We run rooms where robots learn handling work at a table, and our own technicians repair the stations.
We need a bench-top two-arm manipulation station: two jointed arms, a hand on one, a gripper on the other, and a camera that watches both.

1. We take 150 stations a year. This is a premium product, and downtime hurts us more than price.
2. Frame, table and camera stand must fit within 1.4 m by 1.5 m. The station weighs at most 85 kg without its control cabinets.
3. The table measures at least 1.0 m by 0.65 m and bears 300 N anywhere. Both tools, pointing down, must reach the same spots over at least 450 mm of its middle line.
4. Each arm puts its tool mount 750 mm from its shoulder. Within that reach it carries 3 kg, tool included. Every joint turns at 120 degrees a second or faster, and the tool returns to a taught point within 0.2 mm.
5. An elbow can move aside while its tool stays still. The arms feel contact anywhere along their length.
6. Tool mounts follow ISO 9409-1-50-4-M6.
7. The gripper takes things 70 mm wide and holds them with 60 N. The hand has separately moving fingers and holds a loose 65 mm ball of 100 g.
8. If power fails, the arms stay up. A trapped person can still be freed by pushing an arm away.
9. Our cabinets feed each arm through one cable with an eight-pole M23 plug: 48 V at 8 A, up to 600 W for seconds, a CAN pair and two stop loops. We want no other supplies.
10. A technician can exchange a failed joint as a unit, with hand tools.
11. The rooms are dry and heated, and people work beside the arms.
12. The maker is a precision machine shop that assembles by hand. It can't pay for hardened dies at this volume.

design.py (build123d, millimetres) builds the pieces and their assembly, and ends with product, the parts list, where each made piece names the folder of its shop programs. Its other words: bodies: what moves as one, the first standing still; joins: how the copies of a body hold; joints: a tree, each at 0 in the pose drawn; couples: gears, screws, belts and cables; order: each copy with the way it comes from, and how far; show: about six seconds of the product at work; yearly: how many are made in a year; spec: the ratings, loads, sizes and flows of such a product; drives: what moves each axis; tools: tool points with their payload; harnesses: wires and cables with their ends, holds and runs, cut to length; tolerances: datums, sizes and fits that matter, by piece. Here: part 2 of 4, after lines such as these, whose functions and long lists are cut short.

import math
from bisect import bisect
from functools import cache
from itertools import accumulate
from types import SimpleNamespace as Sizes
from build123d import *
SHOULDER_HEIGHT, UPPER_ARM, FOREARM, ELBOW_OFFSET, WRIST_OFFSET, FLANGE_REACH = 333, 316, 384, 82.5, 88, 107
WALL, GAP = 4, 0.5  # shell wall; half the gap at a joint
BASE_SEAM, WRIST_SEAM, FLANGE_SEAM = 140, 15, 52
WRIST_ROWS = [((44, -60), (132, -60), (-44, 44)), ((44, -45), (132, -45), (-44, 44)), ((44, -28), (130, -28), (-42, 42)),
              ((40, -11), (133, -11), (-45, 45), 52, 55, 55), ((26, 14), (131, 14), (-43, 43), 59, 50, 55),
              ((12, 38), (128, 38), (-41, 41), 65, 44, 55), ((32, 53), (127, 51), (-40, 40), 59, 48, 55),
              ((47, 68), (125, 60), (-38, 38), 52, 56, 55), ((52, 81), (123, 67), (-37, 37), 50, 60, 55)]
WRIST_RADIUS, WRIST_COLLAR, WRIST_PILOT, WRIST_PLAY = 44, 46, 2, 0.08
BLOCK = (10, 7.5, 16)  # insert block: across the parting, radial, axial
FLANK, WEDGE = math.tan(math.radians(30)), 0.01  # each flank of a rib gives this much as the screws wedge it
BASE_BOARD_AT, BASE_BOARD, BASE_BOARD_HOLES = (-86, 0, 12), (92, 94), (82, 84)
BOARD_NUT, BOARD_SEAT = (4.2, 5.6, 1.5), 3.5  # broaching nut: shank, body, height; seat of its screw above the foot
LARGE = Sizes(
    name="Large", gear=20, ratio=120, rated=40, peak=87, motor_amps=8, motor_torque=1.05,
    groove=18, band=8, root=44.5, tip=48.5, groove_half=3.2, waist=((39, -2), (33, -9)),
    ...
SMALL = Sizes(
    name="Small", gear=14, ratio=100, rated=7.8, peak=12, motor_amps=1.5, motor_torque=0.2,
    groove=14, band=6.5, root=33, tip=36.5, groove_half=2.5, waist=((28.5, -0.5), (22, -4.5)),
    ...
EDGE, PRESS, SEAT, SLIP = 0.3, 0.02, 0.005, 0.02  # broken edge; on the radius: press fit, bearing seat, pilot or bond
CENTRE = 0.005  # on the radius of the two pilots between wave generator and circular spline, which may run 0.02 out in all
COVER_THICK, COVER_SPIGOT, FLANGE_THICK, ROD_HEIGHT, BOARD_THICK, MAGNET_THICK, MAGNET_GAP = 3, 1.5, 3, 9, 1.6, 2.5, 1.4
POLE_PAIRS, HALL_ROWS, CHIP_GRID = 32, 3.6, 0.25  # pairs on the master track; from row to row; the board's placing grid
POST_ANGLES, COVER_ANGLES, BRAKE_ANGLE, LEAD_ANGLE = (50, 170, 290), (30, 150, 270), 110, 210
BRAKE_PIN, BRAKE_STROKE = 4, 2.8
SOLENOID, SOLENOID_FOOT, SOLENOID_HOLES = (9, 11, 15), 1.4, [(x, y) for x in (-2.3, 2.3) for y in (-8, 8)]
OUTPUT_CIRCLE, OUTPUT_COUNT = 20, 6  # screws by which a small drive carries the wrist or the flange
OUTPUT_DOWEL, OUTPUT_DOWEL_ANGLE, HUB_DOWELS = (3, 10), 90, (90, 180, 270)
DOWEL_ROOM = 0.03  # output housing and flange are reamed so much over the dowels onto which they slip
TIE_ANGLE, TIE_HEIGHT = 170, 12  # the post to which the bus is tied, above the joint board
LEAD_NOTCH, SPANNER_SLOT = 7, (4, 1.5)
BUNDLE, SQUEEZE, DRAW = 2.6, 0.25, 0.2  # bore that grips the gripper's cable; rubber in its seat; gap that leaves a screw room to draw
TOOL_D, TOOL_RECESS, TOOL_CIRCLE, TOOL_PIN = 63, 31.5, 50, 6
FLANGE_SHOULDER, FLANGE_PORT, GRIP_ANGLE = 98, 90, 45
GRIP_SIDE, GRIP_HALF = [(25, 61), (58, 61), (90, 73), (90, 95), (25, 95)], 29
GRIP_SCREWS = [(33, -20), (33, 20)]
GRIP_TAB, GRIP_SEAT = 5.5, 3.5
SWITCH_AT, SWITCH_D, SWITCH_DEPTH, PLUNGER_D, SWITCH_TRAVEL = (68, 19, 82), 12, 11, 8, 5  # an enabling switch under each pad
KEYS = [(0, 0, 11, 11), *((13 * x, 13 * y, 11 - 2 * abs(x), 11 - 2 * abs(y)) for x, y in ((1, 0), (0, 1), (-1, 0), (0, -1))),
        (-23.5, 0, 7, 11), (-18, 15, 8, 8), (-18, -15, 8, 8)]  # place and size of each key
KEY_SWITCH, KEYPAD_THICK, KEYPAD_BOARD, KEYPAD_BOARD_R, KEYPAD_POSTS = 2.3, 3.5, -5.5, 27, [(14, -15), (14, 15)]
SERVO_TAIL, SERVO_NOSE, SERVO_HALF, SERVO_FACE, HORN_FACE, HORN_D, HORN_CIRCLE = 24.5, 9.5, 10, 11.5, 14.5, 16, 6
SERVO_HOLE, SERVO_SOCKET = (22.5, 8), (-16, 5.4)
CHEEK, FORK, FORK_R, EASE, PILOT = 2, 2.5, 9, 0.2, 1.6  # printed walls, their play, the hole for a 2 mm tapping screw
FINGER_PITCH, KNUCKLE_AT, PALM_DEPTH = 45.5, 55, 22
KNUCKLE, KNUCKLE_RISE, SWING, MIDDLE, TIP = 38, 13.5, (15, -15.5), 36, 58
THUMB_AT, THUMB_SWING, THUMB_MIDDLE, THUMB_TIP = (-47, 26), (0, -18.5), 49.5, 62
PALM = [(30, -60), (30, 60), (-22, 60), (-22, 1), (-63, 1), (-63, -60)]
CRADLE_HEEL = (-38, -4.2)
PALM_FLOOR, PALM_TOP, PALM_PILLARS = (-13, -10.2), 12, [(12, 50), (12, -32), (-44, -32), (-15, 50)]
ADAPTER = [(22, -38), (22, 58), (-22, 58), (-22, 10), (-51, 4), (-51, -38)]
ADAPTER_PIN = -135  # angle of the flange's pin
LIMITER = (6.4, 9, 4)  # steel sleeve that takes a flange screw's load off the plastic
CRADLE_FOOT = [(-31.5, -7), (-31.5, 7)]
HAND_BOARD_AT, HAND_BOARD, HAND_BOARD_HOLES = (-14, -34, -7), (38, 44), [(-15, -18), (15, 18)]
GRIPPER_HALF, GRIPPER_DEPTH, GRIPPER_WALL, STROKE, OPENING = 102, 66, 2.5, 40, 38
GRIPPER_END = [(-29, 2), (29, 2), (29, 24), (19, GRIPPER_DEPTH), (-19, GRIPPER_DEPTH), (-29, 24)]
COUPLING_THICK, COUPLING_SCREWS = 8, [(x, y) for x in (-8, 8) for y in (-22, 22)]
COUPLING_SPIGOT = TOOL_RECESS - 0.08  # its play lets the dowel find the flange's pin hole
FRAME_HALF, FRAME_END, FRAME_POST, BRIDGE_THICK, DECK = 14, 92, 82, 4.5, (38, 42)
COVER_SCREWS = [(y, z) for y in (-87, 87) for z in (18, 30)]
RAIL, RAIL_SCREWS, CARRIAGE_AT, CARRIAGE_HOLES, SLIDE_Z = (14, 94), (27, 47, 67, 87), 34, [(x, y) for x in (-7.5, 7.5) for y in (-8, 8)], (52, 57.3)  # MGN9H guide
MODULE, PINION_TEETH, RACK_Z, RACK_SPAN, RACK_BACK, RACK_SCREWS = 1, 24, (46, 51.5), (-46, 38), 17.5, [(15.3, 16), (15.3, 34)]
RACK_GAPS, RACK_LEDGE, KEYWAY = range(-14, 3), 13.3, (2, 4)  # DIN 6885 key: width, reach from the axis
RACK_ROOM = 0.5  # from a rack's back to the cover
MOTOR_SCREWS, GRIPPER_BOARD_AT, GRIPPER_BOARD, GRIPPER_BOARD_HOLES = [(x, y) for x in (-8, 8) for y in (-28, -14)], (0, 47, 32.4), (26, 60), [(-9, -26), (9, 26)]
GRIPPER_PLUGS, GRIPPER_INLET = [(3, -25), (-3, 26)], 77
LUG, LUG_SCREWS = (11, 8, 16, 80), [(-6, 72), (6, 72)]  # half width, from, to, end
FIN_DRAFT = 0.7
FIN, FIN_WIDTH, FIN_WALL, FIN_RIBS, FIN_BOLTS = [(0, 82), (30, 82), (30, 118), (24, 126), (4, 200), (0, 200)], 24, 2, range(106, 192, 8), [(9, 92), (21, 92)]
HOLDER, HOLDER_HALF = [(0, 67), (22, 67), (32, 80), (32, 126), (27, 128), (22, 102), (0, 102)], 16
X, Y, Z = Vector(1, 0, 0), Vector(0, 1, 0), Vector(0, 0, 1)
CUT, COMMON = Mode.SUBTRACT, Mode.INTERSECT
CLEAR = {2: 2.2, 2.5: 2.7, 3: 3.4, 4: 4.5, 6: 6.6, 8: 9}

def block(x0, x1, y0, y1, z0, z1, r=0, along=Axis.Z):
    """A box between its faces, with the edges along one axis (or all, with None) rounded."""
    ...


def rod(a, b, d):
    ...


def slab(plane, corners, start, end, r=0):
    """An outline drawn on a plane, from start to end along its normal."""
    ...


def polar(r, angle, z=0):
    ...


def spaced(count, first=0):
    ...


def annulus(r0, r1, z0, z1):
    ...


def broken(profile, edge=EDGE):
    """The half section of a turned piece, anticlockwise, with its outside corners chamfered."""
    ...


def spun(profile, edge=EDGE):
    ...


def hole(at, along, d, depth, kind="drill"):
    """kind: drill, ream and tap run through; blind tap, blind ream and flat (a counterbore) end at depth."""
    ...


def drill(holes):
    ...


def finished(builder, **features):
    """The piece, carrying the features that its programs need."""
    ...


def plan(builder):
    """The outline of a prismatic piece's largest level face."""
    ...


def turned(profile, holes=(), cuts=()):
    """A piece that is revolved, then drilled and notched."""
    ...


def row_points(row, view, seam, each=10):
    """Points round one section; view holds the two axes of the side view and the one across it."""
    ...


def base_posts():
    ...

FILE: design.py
def panel_socket(d, height):
    """A round socket: its flange stands on z = 0, its threaded tail passes the wall."""
    with BuildPart() as socket:
        add(spun([(0, -WALL - 5), (d / 2, -WALL - 5), (d / 2, 0), (d / 2 + 1.5, 0), (d / 2 + 1.5, height), (d / 2 - 1.5, height), (d / 2 - 1.5, 4), (0, 4)]))
        with BuildSketch():
            RegularPolygon(d / 2 + 3, 6, major_radius=False)
        extrude(amount=3)
    return finished(socket)


def socket_nut(d):
    with BuildPart() as nut:
        with BuildSketch():
            RegularPolygon(d / 2 + 2, 6, major_radius=False)
            Circle(d / 2, mode=CUT)
        extrude(amount=3)
    return finished(nut)


def make_supply_plug():
    return turned([(0, 4), (8.45, 4), (8.45, 16), (11.5, 16), (11.5, 7), (13.5, 7), (13.5, 26), (12, 26), (12, 29), (13, 29), (13, 48), (11, 50), (11, 62), (0, 62)])


FLANGE_FLOOR = FLANGE_SEAM - SMALL.floor[0]
GRIP = Rot(0, 0, GRIP_ANGLE)


def make_flange_body():
    top, bore, pilot = FLANGE_SEAM + GAP, SMALL.tip + 2, SMALL.cone[0][0] + SLIP
    profile = [(bore, top), (WRIST_RADIUS, top), (WRIST_RADIUS, FLANGE_SHOULDER), (TOOL_D / 2, FLANGE_SHOULDER), (TOOL_D / 2, FLANGE_REACH),
               (TOOL_RECESS / 2, FLANGE_REACH), (TOOL_RECESS / 2, FLANGE_REACH - 6), (13, FLANGE_REACH - 6), (13, FLANGE_FLOOR), (pilot, FLANGE_FLOOR),
               (pilot, FLANGE_FLOOR - 3), (bore, FLANGE_FLOOR - 3)]
    holes = [hole(polar(TOOL_CIRCLE / 2, a, FLANGE_REACH), -Z, 6, 10, "blind tap") for a in spaced(4, 45)]
    holes.append(hole(polar(TOOL_CIRCLE / 2, 90, FLANGE_REACH), -Z, TOOL_PIN, 7, "blind ream"))
    holes.append(hole(polar(OUTPUT_CIRCLE, -OUTPUT_DOWEL_ANGLE, FLANGE_FLOOR), Z, OUTPUT_DOWEL[0] + DOWEL_ROOM, 5, "blind ream"))
    for a in spaced(OUTPUT_COUNT):
        at = polar(OUTPUT_CIRCLE, a, FLANGE_REACH)
        holes += [hole(at, -Z, CLEAR[3], FLANGE_REACH - FLANGE_FLOOR + 0.1), hole(at, -Z, 6, FLANGE_REACH - FLANGE_FLOOR - 14, "flat")]
    holes += [hole(polar(WRIST_RADIUS, a, FLANGE_PORT), polar(-1, a), 5, WRIST_RADIUS - 12) for a in spaced(2, GRIP_ANGLE)]
    holes.append(hole(polar(-WRIST_RADIUS, GRIP_ANGLE, FLANGE_PORT), polar(1, GRIP_ANGLE), 8, 10, "blind tap"))
    holes += [hole((GRIP * Pos(*p, FLANGE_SHOULDER)).position, -Z, 3, 7.5, "blind tap") for p in GRIP_SCREWS]
    return turned(profile, holes)


def grip_button_outline(grow):
    return [(54 - grow, 69 - grow), (83 + grow, 77 - grow), (83 + grow, 90 + grow), (54 - grow, 90 + grow)]


def make_side_grip():
    with BuildPart() as grip:
        add(slab(Plane.XZ, GRIP_SIDE, -GRIP_HALF, GRIP_HALF, 7))
        fillet([e for f in grip.faces().filter_by(Plane.XZ) for e in f.edges()], 3)
        add(block(20, 46, 0.5 - GRIP_HALF, GRIP_HALF - 0.5, 88, FLANGE_SHOULDER + GRIP_TAB, 4))
        add([rod((0, 0, 0), (0, 0, FLANGE_SHOULDER), 2 * WRIST_RADIUS + 0.4), rod((0, 0, 0), (0, 0, 120), TOOL_D + 1)], mode=CUT)
        add(slab(Plane.XZ, [(20, 64), (56, 64), (86, 76), (86, 92.5), (20, 92.5)], 4 - GRIP_HALF, GRIP_HALF - 4, 3), mode=CUT)
        add([slab(Plane.XZ, grip_button_outline(0.3), way * 20, way * 40, 5) for way in (1, -1)], mode=CUT)
        add([slab(Plane.XZ, [(59, 64), (77, 70.5), (77, 93.5), (59, 93.5)], way * (SWITCH_AT[1] - 5), way * SWITCH_AT[1]) for way in (1, -1)])
        drill([hole((*p, FLANGE_SHOULDER + z), Z, d, GRIP_TAB) for p in GRIP_SCREWS for z, d in ((0, CLEAR[3]), (GRIP_SEAT, 6.2))])
        add([Pos(SWITCH_AT) * rod(Y * -60, Y * 20, SWITCH_D + 0.2), block(47.8, 54.2, -11.2, 11.2, 50, 70, 2)], mode=CUT)
    return finished(grip)


def make_enabling_switch():
    """Its flange lies on a rib of the grip. Both contacts close at half travel, and open again when it is squeezed through."""
    r, bore, floor = SWITCH_D / 2, PLUNGER_D / 2 + 0.04, -SWITCH_TRAVEL - 3
    return turned([(0, -SWITCH_DEPTH), (r, -SWITCH_DEPTH), (r, 0), (r + 1, 0), (r + 1, 3), (bore, 3), (bore, floor), (0, floor)])


def make_enabling_plunger():
    top = GRIP_HALF - 1.5 - SWITCH_AT[1]
    return turned([(0, -3), (PLUNGER_D / 2, -3), (PLUNGER_D / 2, top), (0, top)])


def make_grip_pad():
    with BuildPart() as pad:
        add(slab(Plane.XZ, grip_button_outline(0), -1.5, 1.5, 5))
        chamfer([e for f in pad.faces().filter_by(Plane.XZ) for e in f.edges()], 0.6)
    return finished(pad)


def make_guiding_button():
    with BuildPart() as button:
        add(block(48, 54, -11, 11, 61, 68, 2))
        add(block(47, 55, -12, 12, 59.5, 61, 2.5))
    return finished(button)


def make_tool_socket():
    return turned([(0, -8), (4, -8), (4, 0), (5.5, 0), (5.5, 2), (4.8, 2), (4.8, 8), (4, 8), (4, 2), (0, 2)])


def keypad_outline(grow, z):
    half = math.dist(*WRIST_ROWS[-1][:2]) / 2 + grow
    points = row_points((-half, z, half, z, *(w + grow * math.copysign(1, w) for w in WRIST_ROWS[-1][2]), *WRIST_ROWS[-1][3:]), (X, Z, Y), 0, 4)
    return Face(Wire([Edge.make_spline(points, periodic=True)]))


def make_keypad_bezel():
    top = KEYPAD_BOARD + BOARD_THICK
    with BuildPart() as bezel:
        loft([keypad_outline(-2, 0), keypad_outline(-5, KEYPAD_THICK)])
        add([rod((*p, 1), (*p, top), 5) for p in KEYPAD_POSTS])
        add([block(-6, 6, way * 30.5, way * 32, 0.5, -3) for way in (1, -1)])
        add([block(x - w / 2 - 0.3, x + w / 2 + 0.3, y - h / 2 - 0.3, y + h / 2 + 0.3, -1, 9, 3.3) for x, y, w, h in KEYS], mode=CUT)
        drill([hole((*p, top), Z, 1.6, 5.4) for p in KEYPAD_POSTS])
    return finished(bezel)


def make_key_mat():
    with BuildPart() as mat:
        add(rod((0, 0, -1), (0, 0, 0), 2 * KEYPAD_BOARD_R + 2) & block(-40, 40, -26, 26, -2, 1))
        add([block(x - w / 2, x + w / 2, y - h / 2, y + h / 2, 0, KEYPAD_THICK + 1, 3) for x, y, w, h in KEYS])
        add([rod((*p, -0.5), (*p, KEYPAD_BOARD + BOARD_THICK), 7.6) for p in KEYPAD_POSTS])
        add([rod((x, y, -0.5), (x, y, KEYPAD_BOARD + BOARD_THICK + KEY_SWITCH), 2.5) for x, y, *_ in KEYS])
        drill([hole((*p, 0), -Z, 5.6, 5) for p in KEYPAD_POSTS])
    return finished(mat)


def circuit_board(outline, holes, d):
    with BuildPart() as board:
        extrude(outline, amount=BOARD_THICK, dir=Z)
        drill([hole((*p, 0), Z, d, 2) for p in holes])
    return finished(board, mounts=list(holes), mount_d=d)


def make_keypad_board():
    return circuit_board(Circle(KEYPAD_BOARD_R), KEYPAD_POSTS, 2.2)


def make_base_board():
    return circuit_board(RectangleRounded(*BASE_BOARD, 3), [tuple(p - Vector(BASE_BOARD_AT))[:2] for p in base_posts()], BOARD_NUT[0])


def make_board_nut():
    shank, body, height = BOARD_NUT
    return turned([(1.5, -height), (shank / 2 + PRESS, -height), (shank / 2 + PRESS, 0), (body / 2, 0), (body / 2, height), (1.5, height)])


# ================================================================ joint drives
def work_out(d):
    """The heights and radii that follow from a drive's sizes."""
    d.top = d.groove + d.band
    d.race_top, d.race_bottom = d.race_width / 2 - d.groove, -d.race_width / 2 - d.groove
    d.race_mid = (d.race_in + d.race_out) / 2
    d.thread_r = d.race_in - 1
    d.bore = d.tube[1] + 0.25
    d.cover_r, d.cover_circle = d.motor_r + 1, (d.stator_r + d.motor_r + 1) / 2
    d.cover_under, d.cover_top = d.motor_top - COVER_SPIGOT, d.motor_top + COVER_THICK
    d.board_z = d.cover_top + ROD_HEIGHT
    d.board_top = d.board_z + BOARD_THICK
    d.magnets = (d.board_z - MAGNET_GAP - MAGNET_THICK, d.board_top + MAGNET_GAP)
    d.master_r = POLE_PAIRS * d.pole / math.pi
    d.nonius_r = d.master_r - HALL_ROWS
    d.code_r = round((d.master_r + d.nonius_r) / 2 / CHIP_GRID) * CHIP_GRID  # an encoder chip's middle, between the two tracks
    d.code_bore, d.star_seat = d.code_r - 3.25, d.shaft_r + 0.9
    d.tube_end, d.tube_top = d.floor[0] + 0.3, d.magnets[1] + MAGNET_THICK
    d.angles, d.gauge_angle = spaced(d.count, 180 / d.count), 0
    d.lead_at = polar(d.cover_r + 2, LEAD_ANGLE, d.winding[1])


work_out(LARGE)
work_out(SMALL)


def grooved_band(d, middle):
    """The outside of a housing, upward, with the trapezoidal groove into which a link wedges."""
    flank = d.groove_half + (d.tip - 0.5 - d.root) * FLANK
    side = [(d.root, d.groove_half), (d.tip - 0.5, flank), (d.tip, flank + 0.7), (d.tip, d.band)]
    return [(r, middle - z) for r, z in side[::-1]] + [(r, middle + z) for r, z in side]


def block_notches(d, middle):
    return [block(-BLOCK[0] / 2, BLOCK[0] / 2, way * d.root, way * 60, middle - d.band - 0.01, middle + d.band + 0.01) for way in (1, -1)]


def gear_housing(d):
    (waist_r, waist_z), (shoulder_r, shoulder_z) = d.waist
    relief, seal_top = d.race_bottom + 0.3, d.neck_end + 4
    profile = [(d.seal_r, d.neck_end), (d.thread_r, d.neck_end), (d.thread_r, relief - 2), (d.thread_r - 0.8, relief - 2), (d.thread_r - 0.8, relief),
               (d.race_in + SEAT, relief), (d.race_in + SEAT, d.race_top), (shoulder_r, d.race_top), (shoulder_r, shoulder_z), (waist_r, waist_z),
               (waist_r, d.groove - d.band), *grooved_band(d, d.groove), (d.motor_r + CENTRE, d.top), (d.motor_r + CENTRE, d.groove - 2), (d.spline_r + CENTRE, d.groove - 2),
               (d.spline_r + CENTRE, d.spline[0]), (d.cup_r + 1.5, d.spline[0]), (d.cup_r + 1, shoulder_z + 1)]
    if d.boss[0] < d.race_top:
        profile += [(d.cup_r + 1, d.boss[0] - 0.5)]
    else:
        profile += [(d.cup_r + 1, d.boss[0] + 0.5)]
    profile += [(d.sleeve[1] + 1.5, profile[-1][1]), (d.sleeve[1] + 1.5, seal_top), (d.seal_r, seal_top)]
    holes = [hole(polar(d.ring_circle, a, d.top), -Z, d.screw, 6.5, "blind tap") for a in spaced(6)]
    depth = d.spline_screw - d.spline[1] + d.spline[0] + 1
    holes += [hole(polar(d.spline_circle, a, d.spline[0]), -Z, 3, depth, "blind tap") for a in spaced(d.spline_count)]
    return turned(profile, holes, block_notches(d, d.groove))


def threaded_ring(d):
    outer = d.race_mid - 0.5
    slots = [Rot(0, 0, a) * block(d.thread_r - 3, outer + 3, -SPANNER_SLOT[0] / 2, SPANNER_SLOT[0] / 2, d.neck_end - 1, d.neck_end + SPANNER_SLOT[1]) for a in spaced(4)]
    return turned(annulus(d.thread_r, outer, d.neck_end, d.race_bottom), cuts=slots)


def counter_ring(d):
    face, inner = d.band - d.groove + DRAW, d.race_mid + 0.8
    top = face + d.ring_thick
    profile = [(inner, d.race_top), (d.race_out - 0.1, d.race_top), (d.race_out - 0.1, face), (d.root - 0.3, face), (d.root - 0.3, top), (d.race_out - 0.3, top), (inner, face)]
    return turned(profile, [hole(polar(d.ring_circle, a, top), -Z, d.screw, d.ring_thick + 0.1, "tap") for a in d.angles])


def output_housing(d):
    face, pilot = d.band - d.groove, d.twist_r + SLIP
    profile = [(pilot, d.floor[0]), *d.cone[::-1], (d.cone[0][0], -d.top), *grooved_band(d, -d.groove), (d.race_out - SEAT, face), (d.race_out - SEAT, d.race_bottom),
               (d.hollow[-1][0], d.race_bottom), *d.hollow[::-1], (pilot, d.floor[1])]
    thick = d.floor[1] - d.floor[0] + 0.1
    holes = [hole(polar(d.ring_circle, a, face), -Z, CLEAR[d.screw], 2 * d.band + 0.1) for a in d.angles]
    holes += [hole(polar(d.hub_circle, a, d.floor[0]), Z, CLEAR[d.hub_screw], thick) for a in d.angles]
    holes.append(hole(polar(d.hub_circle, d.gauge_angle, d.floor[0]), Z, 1.8, thick))
    holes += [hole(polar(d.hub_circle, a, d.floor[0]), Z, d.dowel[0] + DOWEL_ROOM, thick, "ream") for a in HUB_DOWELS]
    if d is SMALL:
        thick = d.hollow[-1][1] - d.floor[0] + 0.1
        holes += [hole(polar(OUTPUT_CIRCLE, a, d.floor[0]), Z, 3, thick, "tap") for a in spaced(OUTPUT_COUNT)]
        holes.append(hole(polar(OUTPUT_CIRCLE, OUTPUT_DOWEL_ANGLE, d.floor[0]), Z, OUTPUT_DOWEL[0], thick, "ream"))
    return turned(profile, holes, block_notches(d, -d.groove))


def output_shaft(d):
    """Its thin waist carries nothing but the joint's torque, and is gauged."""
    top, foot, rim = d.boss[0], d.floor[1], d.sleeve[0] + PRESS
    profile = [(d.bore, foot - 1.5), (d.twist_r, foot - 1.5), (d.twist_r, foot), (rim, foot), (rim, foot + d.hub_thick), (d.twist_r, foot + d.hub_thick),
               (d.twist_r, top - d.hub_thick), (d.hub_r, top - d.hub_thick), (d.hub_r, top), (d.twist_r, top), (d.twist_r, top + 2), (d.bore, top + 2)]
    holes = [hole(polar(d.hub_circle, a, z), Z * way, d.hub_screw, d.hub_thick + 0.1, "tap") for z, way in ((top, -1), (foot, 1)) for a in d.angles]
    holes += [hole(polar(d.hub_circle, a, z), Z * way, d.dowel[0], d.hub_thick + 0.1, "ream") for z, way in ((top, -1), (foot, 1)) for a in HUB_DOWELS]
    return turned(profile, [*holes, hole(polar(d.hub_circle, d.gauge_angle, foot), Z, 1.8, d.hub_thick + 0.1)])


def abutment_ring(d):
    foot, top = d.boss[1], d.boss[1] + d.abutment
    profile = [(d.bore, foot), (d.hub_r, foot), (d.hub_r, top), (d.twist_r, top), (d.twist_r, d.wave[0] - 2), (d.bore, d.wave[0] - 2)]
    return turned(profile, [hole(polar(d.hub_circle, a, foot), Z, CLEAR[d.hub_screw], d.abutment + 0.1) for a in d.angles])


def sealing_sleeve(d):
    return turned(annulus(*d.sleeve, d.floor[1] + 0.2, d.neck_end + 7))


def sensor_tube(d):
    (bore, outer), foot, collar = d.tube, d.floor[1] - 1.5, d.bore + PRESS
    return turned([(bore, d.tube_end), (d.twist_r - 0.2, d.tube_end), (d.twist_r - 0.2, foot), (collar, foot), (collar, foot + d.hub_thick + 1), (outer - SLIP, foot + d.hub_thick + 1),
                   (outer - SLIP, d.tube_top), (bore, d.tube_top)])


def motor_housing(d):
    foot, floor = d.spline[1] + 1.2, d.ball_z + d.ball_width
    profile = [(d.cup_r, foot), (d.cup_r, d.groove - 1), (d.motor_r, d.groove - 1), (d.motor_r, d.top), (d.root - 0.3, d.top),
               (d.root - 0.3, d.top + FLANGE_THICK), (d.cover_r, d.top + FLANGE_THICK), (d.cover_r, d.motor_top), (d.stator_r + SLIP, d.motor_top),
               (d.stator_r + SLIP, d.iron[0]), (d.stator_r - 1, d.iron[0]), (d.stator_r - 1, floor), (d.ball_r - SEAT, floor), (d.ball_r - SEAT, d.ball_z),
               (d.ball_r - 1.5, d.ball_z), (d.ball_r - 1.5, foot)]
    holes = [hole(polar(d.ring_circle, a, d.top), Z, CLEAR[d.screw], FLANGE_THICK + 0.1) for a in spaced(6)]
    holes += [hole(polar(d.cover_circle, a, d.motor_top), -Z, 2, 6, "blind tap") for a in COVER_ANGLES]
    return turned(profile, holes, [Rot(0, 0, LEAD_ANGLE) * block(d.stator_r - 3, d.cover_r + 3, -LEAD_NOTCH / 2, LEAD_NOTCH / 2, d.winding[1] - 3, d.motor_top + 1)])


def solenoid_place(d):
    return Rot(0, 0, BRAKE_ANGLE) * Pos(d.pin_circle, 0, d.cover_top)


def motor_cover(d):
    lip = d.cover_under + d.ball_width + DRAW
    profile = [(d.ball_r - SEAT, d.cover_under), (d.stator_r, d.cover_under), (d.stator_r, d.motor_top), (d.cover_r, d.motor_top), (d.cover_r, d.cover_top),
               (d.ball_r + 2, d.cover_top), (d.ball_r + 2, lip + 1.1), (d.ball_r - 1.5, lip + 1.1), (d.ball_r - 1.5, lip), (d.ball_r - SEAT, lip)]
    through = COVER_THICK + COVER_SPIGOT + 0.1
    holes = [hole(polar(d.cover_circle, a, d.cover_top), -Z, CLEAR[2], COVER_THICK + 0.1) for a in COVER_ANGLES]
    holes += [hole(polar(d.post_circle, a, d.cover_top), -Z, 3, through, "ream") for a in POST_ANGLES]
    holes += [hole((solenoid_place(d) * Pos(*p)).position, -Z, 2, through, "tap") for p in SOLENOID_HOLES]
    return turned(profile, [*holes, hole(solenoid_place(d).position, -Z, BRAKE_PIN + 0.1, through)])


def motor_shaft(d):
    r, collar = d.shaft_r, d.ball_z + d.ball_width
    steps = [(r - 0.5 + PRESS / 2, d.wave[0], d.wave[1]), (r + SEAT, d.wave[1], collar), (d.ball_mid - 0.1, collar, d.iron[0]), (r + 0.5 - SLIP, d.iron[0], d.iron[1] + 1),
             (r + SEAT, d.iron[1] + 1, d.magnets[0]), (d.code_bore - SLIP, d.magnets[0], d.magnets[0] + MAGNET_THICK)]
    bore = d.bore + 0.25
    return turned([(bore, steps[0][1]), *((radius, z) for radius, *span in steps for z in span), (bore, steps[-1][2])])


def star_sleeve(d):
    """The spring presses the star against its flange. The star slips at 0.7 N m (small: 0.19): that holds the loaded arm,
    spares pin and gear in a stop at speed, and lets a trapped person be freed by pushing the link.
    Not so at J2, whose balance spring and star have to be worked out: at full stretch the loaded arm may creep, and is hard to lift."""
    bore, flange, face = d.shaft_r - PRESS / 2, d.spring[1] / 2 - 0.2, d.star_z + d.star_thick
    return turned([(bore, d.iron[1] + 1), (d.star_seat, d.iron[1] + 1), (d.star_seat, face), (flange, face), (flange, d.cover_under - 0.4),
                   (d.star_seat, d.cover_under), (bore, d.cover_under)])


def brake_star(d):
    """Three arms 40 degrees wide, with concave flanks and two holes each."""
    bay = d.pin_circle - d.ball_mid - 3
    span = 80 - 2 * math.degrees(bay / d.pin_circle)
    with BuildPart() as star:
        with BuildSketch():
            Circle(d.star_r)
            Circle(d.star_seat + 0.1, mode=CUT)
            for a in spaced(3, 60):
                SlotArc(Edge.make_circle(d.pin_circle, start_angle=a - span / 2, end_angle=a + span / 2), 2 * bay, mode=CUT)
            with Locations([polar(d.star_r - 3.5, a + side) for a in spaced(3) for side in (-8, 8)]):
                Circle(1.3, mode=CUT)
        extrude(amount=d.star_thick)
    return finished(star)


def make_spacer_rod():
    return turned([(0, -2.8), (1.5 + PRESS / 2, -2.8), (1.5 + PRESS / 2, 0), (2.4, 0), (2.4, ROD_HEIGHT), (0, ROD_HEIGHT)], [hole((0, 0, ROD_HEIGHT), -Z, 2.5, 5, "blind tap")])


def joint_board(d):
    with BuildSketch() as outline:
        Circle(d.board_r)
        Circle(d.tube[1] + 1, mode=CUT)
        with Locations(Rot(0, 0, BRAKE_ANGLE) * Pos(d.pin_circle + 14, 0)):
            RectangleRounded(40, SOLENOID[1] + 2, 1, mode=CUT)
        with Locations(Rot(0, 0, LEAD_ANGLE) * Pos(d.cover_r + 9, 0)):
            RectangleRounded(20, 8, 1, mode=CUT)
    return circuit_board(outline.sketch, [tuple(polar(d.post_circle, a))[:2] for a in POST_ANGLES], 2.7)


def board_cap(d):
    under = d.tube_top + 0.7
    top = under + 1.8
    with BuildPart() as cap:
        add(spun([(d.tube[0], under), (d.magnet_r + 0.8, under), (d.magnet_r + 0.8, d.magnets[1] + 0.5), (d.magnet_r + 2, d.magnets[1] + 0.5), (d.magnet_r + 2, top), (d.tube[0] + 1, top)], 0))
        for a in POST_ANGLES:
            add(Rot(0, 0, a) * block(d.magnet_r + 1, d.post_circle, -2.5, 2.5, under - 1, top))
            add(rod(polar(d.post_circle, a, d.board_top), polar(d.post_circle, a, top), 7.2))
        near, tie = d.bundle / 2 + 0.2, d.board_top + TIE_HEIGHT
        post = [(near, top), (d.tube[0] + 2, top - 1), (d.tube[0] + 6, top - 1), (d.tube[0] + 6, top), (near + 2.5, tie - 2), (near + 2.5, tie + 2), (near + 3.5, tie + 2), (near + 3.5, tie + 3.2), (near + 1, tie + 3.2), (near, tie + 2)]
        add(Rot(0, 0, TIE_ANGLE) * slab(Plane.XZ, post, -1.8, 1.8))
        add(solenoid_place(d) * block(-SOLENOID[0] / 2 - 2, SOLENOID[0], -SOLENOID[1] / 2 - 0.5, SOLENOID[1] / 2 + 0.5, 0, under - d.cover_top), mode=CUT)
        drill([hole(polar(d.post_circle, a, top), -Z, size, depth) for a in POST_ANGLES for size, depth in ((2.8, 12), (5, top - d.board_top - 2.4))])
    return finished(cap)


# ---- bought parts of a drive
def circular_spline(d):
    return turned(annulus(d.cup_r + 0.1, d.spline_r, *d.spline), [hole(polar(d.spline_circle, a, d.spline[1]), -Z, CLEAR[3], 12) for a in spaced(d.spline_count)])


def flexspline(d):
    low, high = d.boss
    with BuildPart() as cup:
        add(spun([(d.twist_r + 0.3, low), (d.hub_r, low), (d.hub_r, high - 1), (d.cup_r, high - 1), (d.cup_r, d.spline[1]), (d.cup_r - 0.5, d.spline[1]),
                  (d.cup_r - 0.5, high - 0.5), (d.hub_r, high - 0.5), (d.hub_r, high), (d.twist_r + SLIP, high), (d.twist_r + SLIP, low + 0.3)], 0))
        drill([hole(polar(d.hub_circle, a, high), -Z, CLEAR[d.hub_screw], 4) for a in d.angles])
        drill([hole(polar(d.hub_circle, a, high), -Z, d.dowel[0], 4) for a in HUB_DOWELS])
    return finished(cup)


def wave_generator(d):
    with BuildPart() as cam:
        with BuildSketch(Plane.XY.offset(d.wave[0])):
            Ellipse(d.cup_r - 0.56, d.cup_r - 1.1)
            Circle(d.shaft_r - 0.5, mode=CUT)
        extrude(amount=d.wave[1] - d.wave[0])
        chamfer(cam.edges().filter_by(GeomType.CIRCLE), EDGE)
    return finished(cam)


def main_race(d, inner):
    mid, ridge = d.race_mid + (-0.03 if inner else 0.03), d.race_width / 5
    edge = d.race_in if inner else d.race_out
    return turned([(edge, d.race_bottom), (mid, d.race_bottom), (mid, -d.groove - ridge), (mid + ridge, -d.groove), (mid, ridge - d.groove), (mid, d.race_top), (edge, d.race_top)])


def ball_race(d, inner):
    return turned(annulus(*((d.shaft_r, d.ball_mid) if inner else (d.ball_mid + 0.04, d.ball_r)), 0, d.ball_width))


def lip_seal(d):
    r, z = d.sleeve[1], d.neck_end
    return turned([(r + 1, z), (d.seal_r + SQUEEZE / 2, z), (d.seal_r + SQUEEZE / 2, z + 4), (d.seal_r - 1, z + 4), (d.seal_r - 1, z + 1), (r + 1.6, z + 1), (r + 0.8, z + 3.5), (r - SQUEEZE, z + 3)])


def stator(d):
    bore, coil = d.rotor_r + 0.5, d.stator_r - 1.8
    with BuildPart() as piece:
        add(spun(annulus(bore, d.stator_r, *d.iron)))
        add(spun(annulus(bore + 0.8, coil, *d.winding), 1))
        add(Rot(0, 0, LEAD_ANGLE) * block(coil - 3, d.cover_r + 3.6, -3, 3, d.winding[1] - 2.6, d.winding[1]))
    return finished(piece)


def slip_spring(d):
    """A wave spring with shim ends, squeezed between the rotor and the brake star."""
    return turned(annulus(d.spring[0] / 2, d.spring[1] / 2 - 0.5, d.iron[1], d.star_z))


def rotor(d):
    return turned(annulus(d.shaft_r + 0.5, d.rotor_r, *d.iron))


def magnet_ring(d, on_tube):
    """A master track of 32 pole pairs and, inside it, a nonius track of 31, on a steel back; their field dies away within 2 mm."""
    return turned(annulus(d.tube[1] if on_tube else d.code_bore, d.magnet_r, d.magnets[on_tube], d.magnets[on_tube] + MAGNET_THICK))


def torque_gauge(d):
    """A full bridge of foil gauges, with its terminal over the hole in the shaft's flange."""
    foot = d.floor[1] + d.hub_thick + 0.5
    with BuildPart() as foil:
        add(spun(annulus(d.twist_r + SLIP, d.twist_r + 0.4, foot, d.boss[0] - d.hub_thick - 2), 0) & block(1, 30, -30, 30, -99, 0))
        add(block(d.twist_r + 0.2, d.hub_circle + 1.2, -1.2, 1.2, foot, foot + 1))
    return finished(foil)


def gauge_tail(d):
    return turned([(0, d.floor[0] - 3), (0.8, d.floor[0] - 3), (0.8, d.floor[1] + d.hub_thick + 0.5), (0, d.floor[1] + d.hub_thick + 0.5)])


def grommet(d):
    r, z = d.tube[0], d.tube_end
    return turned([(d.bundle / 2, z - 1), (r + 1, z - 1), (r + 1, z), (r + 2 * SQUEEZE, z), (r + 2 * SQUEEZE, z + 4), (d.bundle / 2, z + 4)])


def make_brake_solenoid():
    w, b, h = SOLENOID
    with BuildPart() as coil:
        add(block(-w / 2, w / 2, -b / 2, b / 2, 0, h))
        add(block(-4.3, 4.3, -10, 10, 0, SOLENOID_FOOT, 1.5))
        drill([hole((0, 0, 0), Z, BRAKE_PIN + 0.06, h + 1), *(hole((*p, 0), Z, CLEAR[2], 2) for p in SOLENOID_HOLES)])
    return finished(coil)


def make_brake_pin():
    return turned([(0, -4.7), (BRAKE_PIN / 2, -4.7), (BRAKE_PIN / 2, SOLENOID[2] + 3), (0, SOLENOID[2] + 3)])


# ---- the made parts of each size
def make_large_gear_housing():
    return gear_housing(LARGE)


def make_large_threaded_ring():
    return threaded_ring(LARGE)


def make_large_counter_ring():
    return counter_ring(LARGE)


def make_large_output_housing():
    return output_housing(LARGE)


def make_large_output_shaft():
    return output_shaft(LARGE)


def make_large_abutment_ring():
    return abutment_ring(LARGE)


def make_large_sealing_sleeve():
    return sealing_sleeve(LARGE)


def make_large_sensor_tube():
    return sensor_tube(LARGE)


def make_large_motor_housing():
    return motor_housing(LARGE)


def make_large_motor_cover():
    return motor_cover(LARGE)


def make_large_motor_shaft():
    return motor_shaft(LARGE)


def make_large_star_sleeve():
    return star_sleeve(LARGE)


def make_large_brake_star():
    return brake_star(LARGE)


def make_large_joint_board():
    return joint_board(LARGE)


def make_large_board_cap():
    return board_cap(LARGE)

def make_small_gear_housing():
    return gear_housing(SMALL)


def make_small_threaded_ring():
    return threaded_ring(SMALL)


def make_small_counter_ring():
    return counter_ring(SMALL)


def make_small_output_housing():
    return output_housing(SMALL)


def make_small_output_shaft():
    return output_shaft(SMALL)


def make_small_abutment_ring():
    return abutment_ring(SMALL)


def make_small_sealing_sleeve():
    return sealing_sleeve(SMALL)


def make_small_sensor_tube():
    return sensor_tube(SMALL)


def make_small_motor_housing():
    return motor_housing(SMALL)


def make_small_motor_cover():
    return motor_cover(SMALL)


def make_small_motor_shaft():
    return motor_shaft(SMALL)


def make_small_star_sleeve():
    return star_sleeve(SMALL)


def make_small_brake_star():
    return brake_star(SMALL)


def make_small_joint_board():
    return joint_board(SMALL)


def make_small_board_cap():
    return board_cap(SMALL)


# ================================================================ hand
def make_servo_case():
    x, y = SERVO_HOLE
    with BuildPart() as case:
        add(block(-SERVO_TAIL, SERVO_NOSE, -SERVO_HALF, SERVO_HALF, -SERVO_FACE, SERVO_FACE, 3))
        drill([hole((0, 0, SERVO_FACE), -Z, 6.08, 30), *(hole((-x, side, SERVO_FACE), -Z, PILOT, 30) for side in (-y, y))])
        add([Pos(SERVO_SOCKET[0], -SERVO_HALF, way * SERVO_SOCKET[1]) * block(-2, 2, 0, 4.6, -4.9, 4.9) for way in (1, -1)], mode=CUT)
    return finished(case)


def make_servo_horn():
    """Horn, shaft and idler."""
    side = [(0, HORN_FACE), (HORN_D / 2, HORN_FACE), (HORN_D / 2, SERVO_FACE + 0.1), (3, SERVO_FACE + 0.1)]
    with BuildPart() as horn:
        add(spun(side + [(r, -z) for r, z in side[::-1]], 0))
        drill([hole(polar(HORN_CIRCLE, a, HORN_FACE), -Z, PILOT, 30) for a in spaced(4)])
    return finished(horn)


def across(corners, half, r=0):
    return slab(Plane.XZ, corners, -half, half, r)


def horn_holes(x, z):
    return [hole((x + dx, 20, z), -Y, 2.3, 40) for dx in (-HORN_CIRCLE, HORN_CIRCLE)]


def fork_eye(x, z):
    return rod((x, -HORN_FACE - FORK, z), (x, HORN_FACE + FORK, z), 2 * FORK_R)


def make_servo_cradle():
    back = -SERVO_TAIL - EASE
    with BuildPart() as cradle:
        add(across([(-19, PALM_FLOOR[1]), (-19, 11), (back - 2.3, 11), (back - 2.3, CRADLE_HEEL[1]), CRADLE_HEEL, (CRADLE_HEEL[0], PALM_FLOOR[1])], SERVO_FACE + CHEEK))
        add(block(back, 0, -SERVO_FACE, SERVO_FACE, -20, 20), mode=CUT)
        drill([hole((-SERVO_HOLE[0], 20, z), -Y, 2.3, 40) for z in (-SERVO_HOLE[1], SERVO_HOLE[1])] + [hole((*p, 0), -Z, PILOT, 20) for p in CRADLE_FOOT])
    return finished(cradle)


def make_knuckle_bracket():
    """A fork on the first servo, with a sleeve round the tail of the second."""
    start, low, high = KNUCKLE - SERVO_TAIL - 0.5, KNUCKLE_RISE - SERVO_FACE, KNUCKLE_RISE + SERVO_FACE
    with BuildPart() as bracket:
        add(across([(0, -8), (start + 5.5, low - CHEEK), (start + 5.5, high + CHEEK), (start - 2, high + CHEEK), (-6, 6)], HORN_FACE + FORK))
        add(fork_eye(0, 0))
        add([block(-20, start, -HORN_FACE, HORN_FACE, -20, 40), block(0, 40, -HORN_FACE, HORN_FACE, -20, low - CHEEK)], mode=CUT)
        add(block(0, 40, -SERVO_HALF - EASE, SERVO_HALF + EASE, low, high), mode=CUT)
        drill(horn_holes(0, 0) + [hole((KNUCKLE - SERVO_HOLE[0], y, 40), -Z, 2.3, 50) for y in (-SERVO_HOLE[1], SERVO_HOLE[1])])
    return finished(bracket)


def swing_fork(x, z):
    """A plate on the second servo's horn, with a fork for the third."""
    with BuildPart() as fork:
        add(across([(-8, 0), (8, 0), (8, -FORK), (x + 7, z + 4), (x - 7, z - 4 * bool(x)), (-8, -FORK)], HORN_FACE + FORK))
        add(fork_eye(x, z))
        add(block(-30, 30, -HORN_FACE, HORN_FACE, -FORK, -40), mode=CUT)
        drill(horn_holes(x, z) + [hole(polar(HORN_CIRCLE, a), -Z, 2.3, FORK + 1) for a in spaced(4, 45)])
    return finished(fork)


def make_swing_fork():
    return swing_fork(*SWING)


def make_thumb_fork():
    return swing_fork(*THUMB_SWING)


def make_middle_link():
    """It holds the third servo by its tail, and the fourth square to it."""
    near, far, top = MIDDLE - SERVO_HALF, MIDDLE + SERVO_HALF + 1, SERVO_TAIL + EASE
    with BuildPart() as link:
        add(across([(19, -12.2), (near - 2, -12.2), (near, -SERVO_HALF), (near, 19), (far, 19), (far, top + CHEEK), (near - 3, top + CHEEK), (19, 13)], SERVO_FACE + CHEEK))
        add([block(0, 60, -SERVO_FACE, SERVO_FACE, -SERVO_HALF - EASE, SERVO_HALF + EASE), block(near - EASE, 60, -SERVO_FACE, SERVO_FACE, -20, top)], mode=CUT)
        drill([hole((x, 20, z), -Y, 2.3, 40) for x, z in link_screws(False)])
    return finished(link)


def link_screws(thumb):
    """Both tail holes of both servos."""
    x, half = SERVO_HOLE
    return [p for y in (-half, half) for p in ((x, y), (THUMB_MIDDLE - x, y) if thumb else (MIDDLE + y, x))]


def make_thumb_link():
    with BuildPart() as link:
        add(block(19, THUMB_MIDDLE - 19, -SERVO_FACE - CHEEK, SERVO_FACE + CHEEK, -12.2, 12.2, 2, Axis.X))
        add(block(0, 60, -SERVO_FACE, SERVO_FACE, -SERVO_HALF - EASE, SERVO_HALF + EASE), mode=CUT)
        drill([hole((x, 20, z), -Y, 2.3, 40) for x, z in link_screws(True)])
    return finished(link)


def fingertip(length):
    """A fork on the last servo, with a pad that swells toward its end."""
    with BuildPart() as tip:
        for x, width, height in ((21, 27, 9), (30, 22, 19), (length - 12, 23, 23), (length - 4, 21, 20), (length, 12, 11)):
            with BuildSketch(Plane.YZ.offset(x)):
                RectangleRounded(width, height, min(5, 0.4 * height))
        loft()
        add(across([(0, -8), (15, -3), (19, -6), (22, -6), (22, 5), (15, 4.5), (0, 8)], HORN_FACE + FORK))
        add(fork_eye(0, 0))
        add(block(-20, 15, -HORN_FACE, HORN_FACE, -20, 20), mode=CUT)
        drill(horn_holes(0, 0))
    return finished(tip)


def make_fingertip():
    return fingertip(TIP)


def make_thumb_tip():
    return fingertip(THUMB_TIP)


def hand_board_posts():
    return [Vector(HAND_BOARD_AT) + p for p in HAND_BOARD_HOLES]


FINGER_ROOTS = {**{name: Pos(KNUCKLE_AT, (k - 1) * FINGER_PITCH) for k, name in enumerate(("ring", "middle", "index"))}, "thumb": Pos(*THUMB_AT) * Rot(0, 0, 90)}


def make_palm():
    low, high = PALM_FLOOR
    with BuildPart() as palm:
        add(slab(Plane.XY, PALM, low, high, 4))
        add(slab(Plane.XY, [(-70, -14), (-70, -65), (16, -65), (16, -57.6), (-60.6, -57.6), (-60.6, -14)], high, PALM_TOP - 4) & slab(Plane.XY, PALM, low, 20, 4))
        add(block(-16, 16, 57.6, 60, high, PALM_TOP - 4))
        add([rod((*p, high), (*p, PALM_TOP), 9) for p in PALM_PILLARS] + [rod((p.X, p.Y, high), p, 5) for p in hand_board_posts()])
        drill([hole((*p, low), Z, d, depth) for p in PALM_PILLARS for d, depth in ((3.4, 40), (6, PALM_TOP - low - 5))])
        drill([hole(p, -Z, PILOT, 8) for p in hand_board_posts()])
        drill([hole((root * Pos(*p, low)).position, Z, 2.3, 4) for root in FINGER_ROOTS.values() for p in CRADLE_FOOT])
    return finished(palm)


def make_hand_adapter():
    with BuildPart() as adapter:
        add(slab(Plane.XY, ADAPTER, PALM_TOP, PALM_TOP + 6, 4))
        add(rod((0, 0, PALM_TOP), (0, 0, PALM_DEPTH), TOOL_D + 3))
        add(spun([(0, PALM_DEPTH), (TOOL_RECESS / 2 - 0.15, PALM_DEPTH), (TOOL_RECESS / 2 - 0.15, PALM_DEPTH + 2.5), (TOOL_RECESS / 2 - 1, PALM_DEPTH + 3.3), (0, PALM_DEPTH + 3.3)], 0))
        drill([hole(polar(TOOL_CIRCLE / 2, a, PALM_TOP), Z, d, depth) for a in spaced(4) for d, depth in ((LIMITER[1], 20), (11, 6))])
        drill([hole((0, 0, PALM_TOP), Z, 24, 20), *(hole((*p, PALM_TOP), Z, 4, 7) for p in PALM_PILLARS)])
        drill([hole(polar(TOOL_CIRCLE / 2, ADAPTER_PIN, PALM_TOP), Z, TOOL_PIN + 0.1, 20)])
    return finished(adapter)


def make_limiter():
    return turned(annulus(LIMITER[0] / 2, LIMITER[1] / 2, -LIMITER[2], 0))


def make_insert():
    return turned(annulus(1.5, 2, -4, 0))


def make_hand_board():
    return circuit_board(RectangleRounded(*HAND_BOARD, 2), HAND_BOARD_HOLES, 2.2)


# ================================================================ gripper
def make_gripper_coupling():
    spigot = COUPLING_SPIGOT / 2
    holes = [hole((x, 0, 0), Z, CLEAR[6], COUPLING_THICK + 0.1) for x in (-TOOL_CIRCLE / 2, TOOL_CIRCLE / 2)]
    holes += [hole((*p, 0), Z, d, depth, kind) for p in COUPLING_SCREWS for d, depth, kind in ((CLEAR[3], COUPLING_THICK + 0.1, "drill"), (6, 3.5, "flat"))]
    holes.append(hole(polar(TOOL_CIRCLE / 2, -45), Z, TOOL_PIN, COUPLING_THICK + 0.1, "ream"))
    return turned([(10, -3), (spigot, -3), (spigot, 0), (TOOL_D / 2, 0), (TOOL_D / 2, COUPLING_THICK), (10, COUPLING_THICK)], holes)


def dowel(d, length):
    return turned([(0, 0), (d / 2, 0), (d / 2, length), (0, length)])


def make_gripper_bridge():
    """It hangs from the coupling, and carries the deck and the covers on its two posts."""
    holes = [hole((*p, COUPLING_THICK), Z, 3, BRIDGE_THICK + 0.1, "tap") for p in COUPLING_SCREWS]
    holes += [hole((0, GRIPPER_INLET - 1, COUPLING_THICK), Z, 10, BRIDGE_THICK + 0.1)]
    holes += [hole((x, y, DECK[0]), -Z, 3, 6.5, "blind tap") for x, y in deck_screws()]
    holes += [hole((way * FRAME_HALF, y, z), X * -way, 3, 8, "blind tap") for way in (1, -1) for y, z in COVER_SCREWS[::2]]
    with BuildPart() as bridge:
        add(block(-FRAME_HALF, FRAME_HALF, -FRAME_END, FRAME_END, COUPLING_THICK, DECK[0]))
        add(block(-20, 20, -FRAME_POST, FRAME_POST, COUPLING_THICK + BRIDGE_THICK, 60), mode=CUT)
        drill(holes)
    return finished(bridge, holes=holes, outline=plan(bridge))


def deck_screws():
    return [(0, way * RAIL_SCREWS[-1]) for way in (1, -1)]


def gripper_board_posts():
    return [Vector(GRIPPER_BOARD_AT[0] + x, GRIPPER_BOARD_AT[1] - y, DECK[0]) for x, y in GRIPPER_BOARD_HOLES]


def make_gripper_deck():
    through = DECK[1] - DECK[0] + 0.1
    holes = [hole((*p, DECK[1]), -Z, CLEAR[3], through) for p in deck_screws()] + [hole((0, 0, DECK[1]), -Z, 9, through)]
    holes += [hole((*p, DECK[1]), -Z, d, depth, kind) for p in MOTOR_SCREWS for d, depth, kind in ((CLEAR[2.5], through, "drill"), (5, 2, "flat"))]
    holes += [hole((0, way * y, DECK[1]), -Z, 3, through, "tap") for y in RAIL_SCREWS[:-1] for way in (1, -1)]
    holes += [hole((p.X, p.Y, DECK[1]), -Z, 2, through, "tap") for p in gripper_board_posts()]
    with BuildPart() as deck:
        add(block(-FRAME_HALF, FRAME_HALF, -FRAME_END, FRAME_END, *DECK))
        drill(holes)
    return finished(deck, holes=holes, outline=plan(deck))


def make_board_spacer():
    return turned(annulus(1.1, 2.2, 0, DECK[0] - GRIPPER_BOARD_AT[2] - BOARD_THICK))


def make_gripper_board():
    return circuit_board(RectangleRounded(*GRIPPER_BOARD, 2), GRIPPER_BOARD_HOLES, 2.2)


def make_gripper_motor():
    with BuildPart() as motor:
        add(block(-12, 12, -32, 12, DECK[0] - 22, DECK[0], 3))
        add(rod((0, -32, DECK[0] - 12), (0, -74, DECK[0] - 12), 21))
        drill([hole((0, 0, DECK[0]), -Z, 6.06, 16), *(hole((*p, DECK[0]), -Z, 2.5, 6) for p in MOTOR_SCREWS)])
    return finished(motor)


def make_gripper_spindle():
    with BuildPart() as spindle:
        add(rod((0, 0, DECK[0] - 15.9), (0, 0, RACK_Z[1]), 6 - SLIP))
        add(block(0, KEYWAY[1] - 0.2, -KEYWAY[0] / 2, KEYWAY[0] / 2, *RACK_Z))
    return finished(spindle)


def make_pinion():
    pitch_r, angle = MODULE * PINION_TEETH / 2, math.radians(20)
    base_r = pitch_r * math.cos(angle)
    involute = lambda r: math.tan(math.acos(base_r / r)) - math.acos(base_r / r)
    half = lambda r: math.degrees((math.pi * MODULE / 2 - 0.1) / (2 * pitch_r) + involute(pitch_r) - involute(r))
    radii, root_r, step = (base_r, pitch_r, pitch_r + MODULE), pitch_r - 1.25 * MODULE, 360 / PINION_TEETH
    with BuildPart() as pinion:
        with BuildSketch(Plane.XY.offset(RACK_Z[0])):
            with BuildLine():
                for a in spaced(PINION_TEETH):
                    for way in (1, -1):
                        ThreePointArc(*(polar(r, a + way * half(r)) for r in radii))
                    Line(*(polar(radii[2], a + way * half(radii[2])) for way in (1, -1)))
                    Polyline(polar(base_r, a + half(base_r)), polar(root_r, a + half(base_r) + 1), polar(root_r, a + step - half(base_r) - 1), polar(base_r, a + step - half(base_r)))
            make_face()
            Circle(3, mode=CUT)
            Rectangle(*KEYWAY[::-1], align=(Align.MIN, Align.CENTER), mode=CUT)
        extrude(amount=RACK_Z[1] - RACK_Z[0])
        add([spun([(0, z + way * (3 + EDGE)), (3 + EDGE, z), (0, z)], 0) for z, way in zip(RACK_Z, (1, -1))], mode=CUT)
        add([spun([(radii[2] - EDGE, z), (radii[2] + 1, z), (radii[2] + 1, z + way * (1 + EDGE))], 0) for z, way in zip(RACK_Z, (1, -1))], mode=CUT)
    return finished(pinion, profile=broken(annulus(3, radii[2], *RACK_Z)), holes=[])


def make_rack():
    line, pitch, lean = MODULE * PINION_TEETH / 2, math.pi * MODULE, math.tan(math.radians(20))
    holes = [hole((*p, RACK_Z[1]), -Z, 2, RACK_Z[1] - RACK_Z[0] + 0.1, "tap") for p in RACK_SCREWS]
    gap = [(line + depth * MODULE, way * (pitch / 4 - depth * MODULE * lean)) for depth, way in ((-1.1, 1), (1.25, 1), (1.25, -1), (-1.1, -1))]
    with BuildPart() as rack:
        add(block(line - MODULE, RACK_BACK, *RACK_SPAN, *RACK_Z))
        outline = plan(rack)
        add([Pos(0, k * pitch) * slab(Plane.XY, gap, 40, 60) for k in RACK_GAPS], mode=CUT)
        drill(holes)
    return finished(rack, holes=holes, outline=outline)


def make_ball_rail():
    with BuildPart() as rail:
        add(block(-4.5, 4.5, *RAIL, DECK[1], DECK[1] + 6.5))
        add([block(way * 3.8, way * 5, 0, 99, DECK[1] + 3.6, DECK[1] + 5.2) for way in (1, -1)], mode=CUT)
        drill([hole((0, y, DECK[1] + 6.5), -Z, d, depth) for y in RAIL_SCREWS for d, depth in ((3.5, 7), (6, 3.5))])
    return finished(rail)


def make_carriage():
    with BuildPart() as carriage:
        add(block(-10, 10, -20, 20, DECK[1] + 2, SLIDE_Z[0]))
        add(block(-4.54, 4.54, -30, 30, DECK[1], DECK[1] + 6.54), mode=CUT)
        add([block(way * 3.84, way * 5, -20, 20, DECK[1] + 3.64, DECK[1] + 5.16) for way in (1, -1)])
        drill([hole((*p, SLIDE_Z[0]), -Z, 3, 3.3) for p in CARRIAGE_HOLES])
    return finished(carriage)


def make_finger_slide():
    half, near, far, end = LUG
    holes = [hole((x, CARRIAGE_AT + y, SLIDE_Z[0]), Z, CLEAR[3], SLIDE_Z[1] - SLIDE_Z[0] + 0.1) for x, y in CARRIAGE_HOLES] + [hole((x, y, RACK_Z[1]), Z, CLEAR[2], SLIDE_Z[1] - RACK_Z[1] + 0.1) for x, y in RACK_SCREWS]
    holes += [hole((x, far, z), -Y, 3, far - near + 0.1, "tap") for x, z in LUG_SCREWS]
    with BuildPart() as slide:
        add(block(-half, RACK_BACK, near, CARRIAGE_AT + 12, *SLIDE_Z))
        outline = plan(slide)
        add(block(RACK_LEDGE, RACK_BACK, near, CARRIAGE_AT + 12, RACK_Z[1], SLIDE_Z[0]))
        add(block(-half, half, near, far, SLIDE_Z[1], end))
        drill(holes)
    return finished(slide, holes=holes, outline=outline)


def gripper_body(inset):
    with BuildPart() as body:
        with BuildSketch(Plane.XZ):
            Polygon(*GRIPPER_END, align=None)
            if inset:
                offset(amount=-inset, kind=Kind.INTERSECTION)
        extrude(amount=GRIPPER_HALF - inset, both=True)
        fillet([e for e in body.edges().filter_by(Axis.Y) if 10 < e.center().Z < 40], 60)
        fillet([e for e in body.edges() if e.length < 100 or not 10 < e.center().Z < 40], 8 - inset)
    return body.part


def make_gripper_cover():
    with BuildPart() as cover:
        add(gripper_body(0))
        room = gripper_body(GRIPPER_WALL) - [rod((FRAME_HALF, y, z), (40, y, z), 9.5) for y, z in COVER_SCREWS[::2]]
        room -= block(RACK_BACK + RACK_ROOM, 60, -8, 8, 40, GRIPPER_DEPTH)  # beside the racks a thinner wall backs the way to the flange screw
        add(room - [block(16.6, 60, -10, 10, 0, 45, 7), block(23.5, 60, -82, 82, 19, 38, 7, Axis.X)], mode=CUT)
        add([block(-60, 0, -120, 120, -10, 90), rod((0, 0, -5), (0, 0, COUPLING_THICK + 0.2), TOOL_D + 0.6)], mode=CUT)
        add([block(19, 60, -7, 7, 0, 90, 5), block(26, 60, -79, 79, 22, 35, 5, Axis.X)], mode=CUT)  # way to the flange screw; side panel
        add(block(-1, LUG[0] + 0.7, -LUG[2] - STROKE - 1, LUG[2] + STROKE + 1, 60, 80, 0.5), mode=CUT)
        add([rod((0, y, 0), (0, y, 6), 6) for y in (-GRIPPER_INLET, GRIPPER_INLET)], mode=CUT)
        drill([hole((30, y, z), -X, d, depth) for y, z in COVER_SCREWS[::2] for d, depth in ((3.4, 20), (6, 27 - FRAME_HALF))])
    return finished(cover)


def make_finger_holder():
    half, near, far, end = LUG
    with BuildPart() as holder:
        add(slab(Plane.YZ, HOLDER, -HOLDER_HALF, HOLDER_HALF, 1.5))
        add([block(-FIN_WIDTH / 2, FIN_WIDTH / 2, -5, 50, FIN[0][1], 200), block(-half - EASE, half + EASE, near - EASE, far, 60, end + EASE)], mode=CUT)
        drill([hole((x, 40, z), -Y, d, 40 - to) for x, z in LUG_SCREWS for d, to in ((3.4, far - 1), (6.2, far + 4))])
        drill([hole((20, *p), -X, 3.4, 40) for p in FIN_BOLTS])
    return finished(holder)


def make_fin_finger():
    """Two thin flanks tied by cross ribs: it wraps round what it presses."""
    with BuildPart() as fin:
        with BuildSketch(Plane.YZ):
            Polygon(*FIN, align=None)
        extrude(amount=FIN_WIDTH / 2, both=True, taper=FIN_DRAFT)
        with BuildSketch(Plane.YZ):
            Polygon(*FIN, align=None)
            offset(amount=-FIN_WALL, kind=Kind.INTERSECTION)
            with Locations([(15, z + 2) for z in FIN_RIBS]):
                Rectangle(50, FIN_RIBS.step - 1.6, rotation=-12, mode=COMMON)
            with Locations((15, 86), (15, 99)):
                Rectangle(24, 4)
            with Locations((15, FIN_BOLTS[0][1])):
                Rectangle(3, 4)
        extrude(amount=FIN_WIDTH / 2, both=True, taper=-FIN_DRAFT, mode=CUT)
        drill([hole((20, *p), -X, 3.2, 40) for p in FIN_BOLTS])
    return finished(fin)


def make_nut():
    with BuildPart() as nut:
        with BuildSketch():
            RegularPolygon(2.75, 6, major_radius=False)
            Circle(1.5, mode=CUT)
        extrude(amount=2.4)
    return finished(nut)


def make_tool_plug():
    with BuildPart() as plug:
        add(spun([(0, 2.6), (4, 2.6), (4, 8), (5.2, 8), (5.2, 13), (4.6, 13), (4.6, 18), (3, 22), (0, 22)]))
    return finished(plug)


def make_cover_grommet():
    top, under = GRIPPER_END[0][1], GRIPPER_END[0][1] + GRIPPER_WALL
    return turned([(BUNDLE / 2, top - 1), (4.5, top - 1), (4.5, top), (3, top), (3, under), (4.5, under), (4.5, under + 1), (BUNDLE / 2, under + 1)])


def make_cable_mount():
    with BuildPart() as mount:
        add(block(-8, 8, -8, 8, 0, 2.5, 1))
        add(block(-3, 3, -5.5, 5.5, 2.5, 6))
        add(block(-0.8, 0.8, -4, 4, 6, 22))
        add([block(-2, 2, -2.6, 2.6, z, z + 2.6) for z in (7, 10.7, 14.4, 18.1)], mode=CUT)
    return finished(mount)
